We need a 500 mL squeeze wash bottle for methanol. Lab staff rinse glassware with it all day, one-handed and in gloves. Plan on 200,000 a year, because the same bottle will be printed for our other solvents too. It's a cheap item that people buy by the box, so keep it simple. It's for dispensing, not for storage.

It has to hold 500 mL with some air left on top. A squeeze of no more than 50 N should give a thin jet of 1 to 3 mL/s, and standing upright it shouldn't strand more than 15 mL. Keep the body under 85 mm across, the whole thing under a 260 mm shelf, and the empty mass under 70 g. The tip should reach at least 50 mm past the side of the body, and its last 60 mm must go into a 10 mm flask neck. Users need to see the level, and we need a plain straight band 100 mm tall for the name and hazard signs. It mustn't topple on a 10 degree slope, full or empty.

The neck must be a standard 38-430 pour-out finish, so other closures fit: 37.5 mm nominal over the thread, 4.23 mm pitch, right-hand, single start, at least 24 mm clear below the rim. Opening should take less than three turns. With the outlet blocked it must hold 14 kPa without leaking. The tip has to take 10 N pushed down on it, and nothing inside may come loose under a 10 N tug. It lives at 0 to 50 °C, gets washed with water and detergent or wiped with 70% ethanol, and never sees an autoclave.

---

**What a squeeze has to do**

The hand compresses the trapped air, and the air pushes liquid up and out. Methanol needs 0.78 kPa per 100 mm of lift. From a nearly empty bottle to the tip is about 212 mm, so 1.7 kPa goes on lift. I take 5 kPa as a comfortable squeeze, which leaves 3.3 kPa for the jet.

The outlet sets the flow. At 0.9 mm its area is 0.64 mm², the speed is √(2 × 3300 / 791) = 2.9 m/s, and with a discharge factor of 0.8 the flow is 1.5 mL/s. Full, with less lift, it is about 1.7 mL/s. A 0.7 mm outlet would drop to 0.9 mL/s near empty, and 1.5 mm would pass over 4 mL/s when full.

The other hard case is 10 N on the tip. With the tip 94 mm from the axis, the load acts at about 93 mm and puts 930 N·mm into the stem and the cap.

**A body that fits the hand and the shelf**

A plain cylinder gives the printing band and an even wall to squeeze. At 65 mm diameter, 500 mL plus the neck and spout would stand about 263 mm high, over the shelf limit. At 85 mm the body uses the whole width allowance for height that isn't needed. I choose 74 mm, with the rim at 180 mm. The room below the shoulder is about 530 mL.

The wall is also the return spring, so it must be soft. LDPE bears methanol, shows the level unpigmented and springs back. HDPE is about four times as stiff. The squeezed wall is 0.9 mm; bending stiffness goes with thickness cubed, so 1.2 mm would take about 2.4 times the force.

The bottle stands on a ring 56 mm across. The middle of the base is pushed up 1.5 mm.

**One moulding from cap to tip**

The cheapest layout is a single bent tube pushed through a hole in the cap. A 7 mm tube with a 5 mm bore has a section modulus of 25 mm³, so the tip load gives 37 MPa, above the roughly 30 MPa at which PP yields. A thicker tube would still leave a joint that can turn and leak. A separate spout fixed into the cap has the same joint.

So cap and spout are one PP piece. The stem tapers from 9.8 mm at the roof to 7.4 mm at the tip cone, with a 2 mm wall. The highest stress is at the inside of the bend: 886 N·mm / 63 mm³ = 14 MPa as a straight beam, and about 17 MPa with the curve counted. A 1.5 mm wall round the same bore would save 1.4 g but see about 25 MPa, over the 20 or so that PP bears at 50 °C. The arm is at most 8.5 mm thick, so it enters a 10 mm neck. It slopes down 11.5 degrees, but the tip stays 217 mm above the bench, above any liquid level, so it can't siphon.

The roof is 2 mm thick. Bare, it would see about 45 MPa round the stem's root: 6 × 930 / (2π × 4.9 × 2²), with half the moment carried as bending. Eight gussets under it carry the load out to 11.5 mm radius, where the same sum gives 19 MPa.

**Sealing on steel-formed faces**

A separate liner would be one more piece that must also bear methanol. Instead a ring hangs from the roof and plugs the mouth. It is 28.4 mm across in a 28 mm bore, with a tapered nose to lead it in. The blow pin forms that bore, so the seal doesn't depend on freely blown plastic.

A second ring, 23.5 mm above the skirt's edge, lands on the rim and stops the cap. The skirt then stays about 3 mm above the neck's bead, so nothing else bottoms first. Two turns of thread engage, and the cap is free after 2.25. Both threads are given at the nominal 37.5 mm; the tools take their running clearance from the standard's limits. The skirt has 62 fine ribs for gloved fingers.

**Lifting the last of the liquid**

A straight PP tube, 7 mm outside and 5 mm inside, hangs from a socket in the cap and comes out with it. It is 176.5 mm long and ends 1.8 mm above the middle of the floor. About 10 mL stays below its foot.

Glue would add a step and a material in the solvent. The socket instead has a 6.75 mm barb ring in its mouth, which grips and seals the tube. Behind it a 7.1 mm bore steadies the tube up to a shoulder.

**Processes at 200,000 a year**

The bottle is extrusion blow moulded in two halves. That asks for generous corners (9 mm at the heel, 10 mm at the shoulder) and a coarse round thread. A 30 mm parison pinches flat to a 47 mm seam (π × 30 / 2), so a 54 mm channel across the base keeps the seam off the bench.

The closure is injection moulded. A bore bent through 101.5 degrees can't come off one straight core, so the spout is moulded straight over a long tapered core and then bent hot. The 19 mm bend radius is more than two stem diameters, measured where the bend begins, to avoid kinking. The inside thread runs up to the seat so that its sleeve can unscrew. The barb stretches 5.2% as it strips off its core pin (7.1 over 6.75 mm), which PP bears once the tool has freed the socket's outside.

The tube is extruded stock cut square. Nothing is bought in finished.

**Putting it together**

Trim, leak test and print the bottle. Bend the spout and blow through it. Press the tube into its socket, gripped within 30 mm of the skirt: over its full length it would buckle at about 36 N (π² × 1300 × 87 / 176.5²), and the press is estimated at 80 N. Then lower the tube through the neck and screw the cap down to its seat.

**Check against the brief**

- 500 mL with air above: met, about 530 mL below the shoulder.
- Jet of 1 to 3 mL/s: met by calculation, 1.5 to 1.7 mL/s at 5 kPa.
- Squeeze under 50 N, one-handed and in gloves, all day: to be tested, with repeated squeezes too; estimated at 40 N for a 20 mm dent.
- No more than 15 mL stranded: to be tested. About 10 mL lies below the tube's foot at nominal sizes, and each further millimetre of gap adds nearly 4 mL. The tube's length is held to ± 0.3 mm and the floor's depth below the rim to ± 0.9 mm, so at most 10 + 1.2 × 4 = 14.8 mL stays; a tube 0.5 mm shorter could strand over 16 mL. The smallest gap, 0.6 mm, still opens 9 mm² to the tube, far more than the outlet.
- Body, height, mass: met at 74 mm, 236 mm and 61 g.
- Reach and flask entry: met, 57 mm past the body; the last 72 mm is 8.5 mm or less.
- Visible level, 100 mm band: met, with natural LDPE and 124 mm of straight side.
- 10 degree slope: met. Empty is worst: the centre of gravity is about 113 mm up and the ring's edge some 26 mm away from it, so it tips at about 13 degrees.
- 38-430 neck: met in pitch and height, with 26.7 mm clear below the rim; the thread's running clearance is still to be set in the tools and gauged. The closure screws onto other such necks but seals only in a 28 mm mouth.
- Under three turns: met, 2.25.
- 14 kPa without leaking: to be tested. Wall stress is only 0.6 MPa (0.014 × 36 / 0.9), but the neck's bore must be gauged on first shots.
- 10 N on the tip: to be tested. About 17 MPa in the bend is under the 20 or so that PP bears at 50 °C, but the bend is formed hot. Bend and roof are to be tested warm, with the vent valve in place, because its hole weakens a roof already at 19 MPa. A hole in the loaded part would take that past 20, so the roof must first be thickened round the valve and its stress worked out again.
- 10 N tug on the tube: not shown yet. The nominal grip of 0.25 mm is estimated to keep about 33 N after the PP relaxes. The tube is held to ± 0.1 mm and the barb ring to ± 0.05 mm, so the loosest pair grips by 0.1 mm and keeps 33 × 0.1 / 0.25 = 13 N; a 6.8 mm ring would leave it only about 7 N. Friction and relaxation at 50 °C have still to be measured, and the loosest pair pulled after a warm soak; if it slips, the barb must grip tighter.
- Methanol, water, detergent, ethanol, 0 to 50 °C: missed, because the bottle drips as it warms. LDPE and PP bear the liquids, but detergent can stress-crack strained LDPE and PP grows brittle near 0 °C, so repeated washing and a cold drop are to be tested. The spout is always open. Warming from 20 to 25 °C raises methanol's vapour pressure by about 4 kPa, and a full bottle needs only 0.8 kPa to drip. Methanol is poisonous and burns, so the roof needs a vent valve that lets vapour out below 0.8 kPa and shuts on a squeeze. It adds a fourth piece, and both its venting and its hold at 14 kPa are to be tested.
- Other solvents: open. The buyer has yet to name them; LDPE, PP and the vent valve must then be checked against each.
- Low cost: not costed; there are three pieces, four with the vent valve, and no glue, liner or spring.

**Still to cure: the drip**

The model below doesn't have the vent valve. Its seat and moving part have to be worked out and tried, so that slow vapour gets past and the rush of a squeeze shuts it. That holds up release.

design.py (build123d, millimetres) builds the pieces and their assembly, and ends with product, the parts list, where each made piece names the folder of its shop programs. Its other words: bodies: what moves as one, the first standing still; joins: how the copies of a body hold; joints: a tree, each at 0 in the pose drawn; holds_by: the pair that keeps a setting, or hand, or load; flexible: thin and springy; stops: copies that meet at the end of a range; order: each copy with the way it comes from, and how far; show: about six seconds of the product at work; comes_out: pulls right out; yearly: how many are made in a year; spec: the ratings, loads, sizes and flows of such a product.

FILE: design.py
import math

from build123d import *


BODY_D, HEIGHT, HEEL_R = 74, 180, 9
WALL, FLOOR = 0.9, 1.2  # the wall thickens over the shoulder into the neck
PUSH_UP, PUSH_UP_D, STAND_D, BASE_R = 1.5, 28, 36, 5  # recess in the base, small enough to strip from two halves
SEAM_L, SEAM_W, SEAM_H, SEAM_DRAFT = 54, 5, 0.6, 60  # channel that keeps the pinch seam off the bench
SHOULDER_Z, SHOULDER_ANGLE, SHOULDER_R = 145.5, 15, 10
COLLAR_D, NECK_R = 36.5, 1.5
BEAD_D, BEAD_Z, BEAD_H = 43, 151.5, 3.5
THROAT_D, THROAT_Z, THROAT_H, THROAT_R = 31.5, 173, 1.2, 0.8
LIP_D, LIP_H = 34.5, 4
MOUTH_D, MOUTH_BEVEL = 28, 1.2  # the sealing bore, its bevel and the rim are formed by the blow pin
MOUTH_L, NECK_BORE, FLARE_L, NECK_BORE_R = 10, 31, 4, 4  # below the pin the neck is blown free

# 38-430 thread: round, right-hand, one start, on a neck that is relieved to its root above and below.
# Neck and cap are drawn plain at one major diameter
THREAD_D, THREAD_ROOT, PITCH, TURNS = 37.5, 34.8, 4.23, 2
THREAD_TOP, RUN_OUT = 166.5, 0.8

# Cap: its origin is the middle of the skirt's rim
CAP_D, CAP_H, CAP_EDGE, BAND_H = 41.5, 26.5, 1, 8.5
RIBS, RIB_R, RIB_H, RIB_SET_BACK = 62, 0.75, 0.4, 0.05
DRAFT, ROOT_R, LEAD_IN = 0.6, 0.5, 0.5
ROOF = 2
SEAT_Z, SEAT_D, SEAT_W = 23.5, 32.5, 1.2  # ring on which the rim stops, under the 24 of a 38-430 neck
CAP_THREAD_START = 1  # from there the thread runs up to the seat, so that its core can unscrew
PLUG_H, PLUG_WALL, PLUG_GRIP = 6.5, 1.1, 0.4  # ring that seals in the mouth
PLUG_LAND, PLUG_NOSE, PLUG_LEAD = 2, 1.5, 0.6  # its sealing land, and its taper along and across
SOCKET_H, SOCKET_WALL, SOCKET_PLAY = 8, 1, 0.1  # steadies the dip tube's end at its shoulder
BARB_H, BARB_LAND, BARB_GRIP = 1, 1, 0.25  # ring in the socket's mouth that holds and seals the tube
GUSSETS, GUSSET_T, GUSSET_D = 8, 0.9, 23  # under the roof, to carry the spout
GUSSET_H, GUSSET_END_H = 5, 1  # at the socket and at the outer end

# Spout: tapers from its root to the tip cone, and points to -y
STEM_D, STEM_H = 9.8, 29.5
BEND_R, BEND_ANGLE = 19, 101.5
ARM_L = 50
CONE_D, CONE_L, TIP_D = 7.4, 22.5, 2
STEM_WALL, OUTLET_D = 2, 0.9

# Dip tube
TUBE_D, TUBE_WALL, TUBE_L = 7, 1, 176.5

CEILING = CAP_H - ROOF
CAP_Z = HEIGHT - SEAT_Z
TUBE_Z = CAP_Z + CEILING - TUBE_L
THREAD_FOOT = THREAD_TOP - TURNS * PITCH
SHOULDER_FOOT = SHOULDER_Z - (BODY_D - COLLAR_D) / 2 * math.tan(math.radians(SHOULDER_ANGLE))
BEND = math.radians(BEND_ANGLE)
STEM_L = STEM_H + BEND_R * BEND + ARM_L
SLOPE = math.tan(math.radians(DRAFT))
BOTTOM = (Align.CENTER, Align.CENTER, Align.MIN)


def bottle_shape(base, corners, rim_d):
    """A solid with its recessed base at that height, turned through corners (diameter, height, blend) up to the rim."""
    corners = [(PUSH_UP_D, base + PUSH_UP, BASE_R), (STAND_D, base, BASE_R), *corners]
    floor, rim = (0, base + PUSH_UP), (rim_d / 2, HEIGHT)
    with BuildPart() as part:
        with BuildSketch(Plane.XZ):
            with BuildLine():
                FilletPolyline(floor, *[(d / 2, z) for d, z, _ in corners], rim, radius=[blend for *_, blend in corners])
                Polyline(rim, (0, HEIGHT), floor)
            make_face()
        revolve(axis=Axis.Z)
        with BuildSketch(Plane.XY.offset(base)):
            SlotOverall(SEAM_L, SEAM_W)
        extrude(amount=SEAM_H, taper=SEAM_DRAFT, mode=Mode.SUBTRACT)
    return part.part


def bottle_form():
    """Base, body, shoulder, bead, neck, throat and pouring lip, solid."""
    under, over = BEAD_Z - BEAD_H / 2, BEAD_Z + BEAD_H / 2
    return bottle_shape(0, [
        (BODY_D, 0, HEEL_R), (BODY_D, SHOULDER_FOOT, SHOULDER_R), (COLLAR_D, SHOULDER_Z, NECK_R),
        (COLLAR_D, under, ROOT_R), (BEAD_D, under, NECK_R), (BEAD_D, over, NECK_R), (THREAD_ROOT, over, NECK_R),
        (THREAD_ROOT, THREAD_FOOT - RUN_OUT, ROOT_R), (THREAD_D, THREAD_FOOT, ROOT_R),
        (THREAD_D, THREAD_TOP, ROOT_R), (THREAD_ROOT, THREAD_TOP + RUN_OUT, ROOT_R),
        (THROAT_D, THROAT_Z - THROAT_H / 2, THROAT_R), (THROAT_D, THROAT_Z + THROAT_H / 2, THROAT_R),
        (LIP_D, HEIGHT - LIP_H, NECK_R)], LIP_D)


def bottle_room():
    """The inside: thin body, thick neck with a smooth bore behind bead and thread, and the sized mouth."""
    inside, neck_wall = BODY_D - 2 * WALL, (COLLAR_D - NECK_BORE) / 2
    return bottle_shape(FLOOR, [
        (inside, FLOOR, HEEL_R - WALL), (inside, SHOULDER_FOOT - WALL, SHOULDER_R - WALL),
        (NECK_BORE, SHOULDER_Z + WALL - neck_wall, NECK_BORE_R),
        (NECK_BORE, HEIGHT - MOUTH_L - FLARE_L, NECK_BORE_R), (MOUTH_D, HEIGHT - MOUTH_L, NECK_BORE_R),
        (MOUTH_D, HEIGHT - MOUTH_BEVEL, ROOT_R)], MOUTH_D + 2 * MOUTH_BEVEL)


def make_bottle():
    with BuildPart() as part:
        add(bottle_form())
        add(bottle_room(), mode=Mode.SUBTRACT)
    return part.part


def gussets():
    """Radial ribs under the ceiling, which end clear of the seal ring."""
    inner, outer = (TUBE_D + SOCKET_WALL) / 2, GUSSET_D / 2
    with BuildPart() as part:
        with BuildSketch(Plane.XY.offset(CEILING)):
            with PolarLocations((inner + outer) / 2, GUSSETS):
                Rectangle(outer - inner, GUSSET_T)
        extrude(amount=-GUSSET_H, taper=DRAFT)
        with BuildSketch(Plane.XZ):
            Polygon((inner + SOCKET_WALL, CEILING - GUSSET_H), (outer + GUSSET_T, CEILING - GUSSET_H),
                    (outer + GUSSET_T, CEILING - GUSSET_END_H), align=None)
        revolve(axis=Axis.Z, mode=Mode.SUBTRACT)
    return part.part


def cap():
    """The closure without its spout."""
    skirt, bore = THREAD_D / 2, STEM_D / 2 - STEM_WALL
    plug, plug_end = (MOUTH_D + PLUG_GRIP) / 2, CEILING - PLUG_H
    socket, socket_end = (TUBE_D + SOCKET_PLAY) / 2, CEILING - SOCKET_H
    barb, barb_z = (TUBE_D - BARB_GRIP) / 2, socket_end + BARB_H
    barb_back = barb_z + BARB_LAND + LEAD_IN
    band, rib_l = CAP_D / 2 - SLOPE * BAND_H, CAP_H - BAND_H
    lean = SLOPE * rib_l
    socket_root = (socket + SOCKET_WALL + SLOPE * SOCKET_H, CEILING)
    plug_root = (plug - PLUG_WALL - SLOPE * PLUG_H, CEILING)
    land_top = plug_end + PLUG_NOSE + PLUG_LAND
    seal_root = (plug + SLOPE * (CEILING - land_top), CEILING)
    skirt_root = (skirt, CEILING)
    with BuildPart() as part:
        with BuildSketch(Plane.XZ) as section:
            Polygon(
                (bore, CAP_H), (bore + SLOPE * ROOF, CEILING),
                # Socket: the shoulder that stops the tube, guide, barb and lead-in
                (socket, CEILING), (socket, barb_back), (barb, barb_z + BARB_LAND), (barb, barb_z),
                (socket, socket_end + LEAD_IN), (socket + LEAD_IN, socket_end), (socket + SOCKET_WALL, socket_end), socket_root,
                # Seal ring, with a tapered nose
                plug_root, (plug - PLUG_WALL, plug_end), (plug - PLUG_LEAD, plug_end),
                (plug, plug_end + PLUG_NOSE), (plug, land_top), seal_root,
                # Skirt: thread, mouth, plain band, ground of the ribs
                skirt_root, (skirt, CAP_THREAD_START), (skirt + LEAD_IN, 0),
                (CAP_D / 2, 0), (band, BAND_H), (band - RIB_H, BAND_H), (band - RIB_H - lean, CAP_H),
                align=None)
            roots = (socket_root, plug_root, seal_root, skirt_root)
            fillet([section.vertices().sort_by_distance(root)[0] for root in roots], ROOT_R)
        revolve(axis=Axis.Z)
        # Seat of the rim
        with BuildSketch(Plane.XY.offset(CEILING)):
            Circle((SEAT_D + SEAT_W) / 2)
            Circle((SEAT_D - SEAT_W) / 2, mode=Mode.SUBTRACT)
        extrude(amount=SEAT_Z - CEILING)
        add(gussets())
        # Grip ribs
        with Locations((0, 0, BAND_H)), PolarLocations(band - RIB_R - RIB_SET_BACK, RIBS):
            Cone(RIB_R, RIB_R - lean, rib_l, align=BOTTOM)
        # One round edge over roof and ribs
        with BuildSketch(Plane.XZ):
            with Locations((band - lean - CAP_EDGE, CAP_H - CAP_EDGE)):
                Rectangle(2 * CAP_EDGE, 2 * CAP_EDGE, align=Align.MIN)
                Circle(CAP_EDGE, mode=Mode.SUBTRACT)
        revolve(axis=Axis.Z, mode=Mode.SUBTRACT)
    return part.part


def bent_spout(wall, tip_d):
    """Stem, bend, arm and tip cone, solid; with a wall, their bore."""
    def radius(run):
        return (STEM_D + (CONE_D - STEM_D) * run / STEM_L) / 2 - wall

    with BuildPart() as part:
        with Locations((0, 0, CAP_H)):
            Cone(radius(0), radius(STEM_H), STEM_H, align=BOTTOM)
        with BuildLine(Plane.YZ):
            bend = JernArc((0, CAP_H + STEM_H), (0, 1), BEND_R, BEND_ANGLE)
        for share in (0, 0.25, 0.5, 0.75, 1):
            across = Plane(bend @ share, x_dir=(1, 0, 0), z_dir=bend % share)
            with BuildSketch(across):
                Circle(radius(STEM_H + share * bend.length))
        sweep(multisection=True)
        with Locations(across):
            Cone(radius(STEM_L - ARM_L), radius(STEM_L), ARM_L, align=BOTTOM)
        with Locations(across.offset(ARM_L)):
            Cone(radius(STEM_L), tip_d / 2, CONE_L, align=BOTTOM)
    return part.part


def make_closure(spout=bent_spout):
    """Cap and spout are one moulding."""
    with BuildPart() as part:
        add(cap())
        add(spout(0, TIP_D))
        circles = part.edges().filter_by(GeomType.CIRCLE)
        fillet(circles.filter_by(lambda edge: math.isclose(edge.radius, STEM_D / 2)), ROOT_R)
        add(spout(STEM_WALL, OUTLET_D), mode=Mode.SUBTRACT)
    return part.part


def make_dip_tube():
    with BuildPart() as part:
        with BuildSketch():
            Circle(TUBE_D / 2)
            Circle(TUBE_D / 2 - TUBE_WALL, mode=Mode.SUBTRACT)
        extrude(amount=TUBE_L)
    return part.part


if __name__ == "__main__":
    assembly = Compound(children=[
        Location() * make_bottle(),  # Bottle-1
        Location((0, 0, CAP_Z)) * make_closure(),  # Closure-1
        Location((0, 0, TUBE_Z)) * make_dip_tube(),  # Dip tube-1
    ])

NECK_THREAD = {"male": True, "d": THREAD_D, "pitch": PITCH, "from": [0, 0, THREAD_TOP], "to": [0, 0, THREAD_FOOT]}
CAP_THREAD = {"male": False, "d": THREAD_D, "pitch": PITCH, "from": [0, 0, CAP_THREAD_START], "to": [0, 0, SEAT_Z]}
OFF = TURNS * 360 + 90  # a quarter turn more, and the cap is free of its thread
DRAW = round(HEIGHT - TUBE_Z - OFF / 360 * PITCH)  # from there until the tube clears the lip
SEAL = ["Closure-1", "Bottle-1"]
ON_RIBS = [CAP_D / 2 - RIB_H, 0, CAP_Z + (BAND_H + CAP_H) / 2]
ON_WALL = [BODY_D / 2, 0, SHOULDER_Z / 2]
ON_SHOULDER = [BODY_D / 2, 0, SHOULDER_Z - 2 * SHOULDER_R]
REACH = ARM_L + CONE_L - OUTLET_D
IN_TIP = [0, -BEND_R * (1 - math.cos(BEND)) - REACH * math.sin(BEND),
          CAP_Z + CAP_H + STEM_H + BEND_R * math.sin(BEND) + REACH * math.cos(BEND)]

product = {
    "name": "Methanol wash bottle, 500 mL",
    "yearly": 200000,
    "pieces": {
        # Bottle and dip tube are unpigmented and translucent
        "Bottle": {"folder": "bottle", "material": "LDPE", "finish": "#e2e2e4 plastic", "flexible": True, "threads": [NECK_THREAD]},
        "Closure": {"folder": "closure", "material": "PP", "finish": "#1a8a42 plastic", "threads": [CAP_THREAD]},
        "Dip tube": {"folder": "dip_tube", "material": "PP", "finish": "#d4d4dc plastic", "flexible": True},
    },
    "bodies": {"bottle": ["Bottle-1"], "closure": ["Closure-1", "Dip tube-1"]},
    "joins": [["Dip tube-1", "Closure-1", "press"]],
    "joints": [{"name": "cap", "type": "screw", "on": "bottle", "moves": "closure", "at": [0, 0, HEIGHT], "axis": [0, 0, 1],
                "pitch": PITCH, "range": [0, OFF], "comes_out": True, "holds_by": SEAL}],
    "stops": [{"joint": "cap", "at": 0, "between": SEAL}],
    "order": [
        {"put": ["Bottle-1"]},
        {"group": "top", "steps": [{"put": ["Closure-1"]}, {"put": ["Dip tube-1"], "from": [0, 0, -1], "travel": CAP_H}]},
        # The last turns are screwed, not pushed
        {"put": ["@top"], "from": [0, 0, 1], "travel": HEIGHT},
    ],
    "show": [{"move": {"cap": OFF}, "seconds": 3}, {"move": {"cap": 0}, "seconds": 3}],
    "spec": {
        "size": [BODY_D, 131, 236], "grams": 61,
        # The standard fixes no bore: the seal ring suits necks with this bottle's mouth
        "mates": [["Bottle-1", "38-430 neck"], ["Closure-1", "38-430 cap"]],
        "wetted": ["Bottle-1", "Closure-1", "Dip tube-1"], "meets": ["methanol", "water", "ethanol"],
        "range_c": [0, 50], "bar": 0.14,
        "loads": [{"in": "Bottle-1", "bar": 0.14}, {"on": "Closure-1", "newtons": 10, "way": [0, 0, -1], "at": IN_TIP}],
        "flows": [{"of": "methanol", "bar": 0.05, "in": [0, 0, TUBE_Z + 1], "out": IN_TIP, "bore": OUTLET_D}],
        "acts": [
            {"act": "screw cap open", "joint": "cap", "from": 0, "to": OFF, "grip": "Closure-1", "at": ON_RIBS, "hold": "Bottle-1",
             "by": [SEAL], "curve": [[0, 900], [20, 580], [235, 320], [285, 20], [OFF, 10]], "source": "worked"},
            {"act": "draw closure and dip tube out", "mate": "bottle neck", "from": 0, "to": DRAW, "grip": "Closure-1", "at": ON_RIBS,
             "hold": "Bottle-1", "by": ["weight"], "curve": [[0, 0.15], [DRAW, 0.15]], "source": "worked"},
            {"act": "lower closure and dip tube in", "mate": "bottle neck", "from": DRAW, "to": 0, "grip": "Closure-1", "at": ON_RIBS,
             "hold": "Bottle-1", "by": ["weight"], "curve": [[DRAW, -0.15], [0, -0.15]], "source": "worked"},
            {"act": "screw cap close", "joint": "cap", "from": OFF, "to": 0, "grip": "Closure-1", "at": ON_RIBS, "hold": "Bottle-1",
             "by": [SEAL], "curve": [[OFF, 10], [285, 20], [235, 340], [20, 600], [0, 1600]],
             "source": "worked; the last torque is the usual one"},
            {"act": "lift", "mate": "bench", "from": 0, "to": 100, "grip": "Bottle-1", "at": ON_SHOULDER,
             "by": ["weight with 500 mL of methanol"], "curve": [[0, 4.5], [100, 4.5]], "source": "worked"},
            {"act": "squeeze wall", "mate": "hand", "from": 0, "to": 20, "grip": "Bottle-1", "at": ON_WALL,
             "by": ["wall flexing", "back pressure"], "curve": [[0, 0], [5, 10], [12, 23], [20, 40]], "source": "usual for the kind"},
            {"act": "release wall", "mate": "hand", "from": 20, "to": 0, "grip": "Bottle-1", "at": ON_WALL,
             "by": ["wall flexing", "suction"], "curve": [[20, -20], [5, -6], [0, 0]], "source": "usual for the kind"},
        ],
    },
}
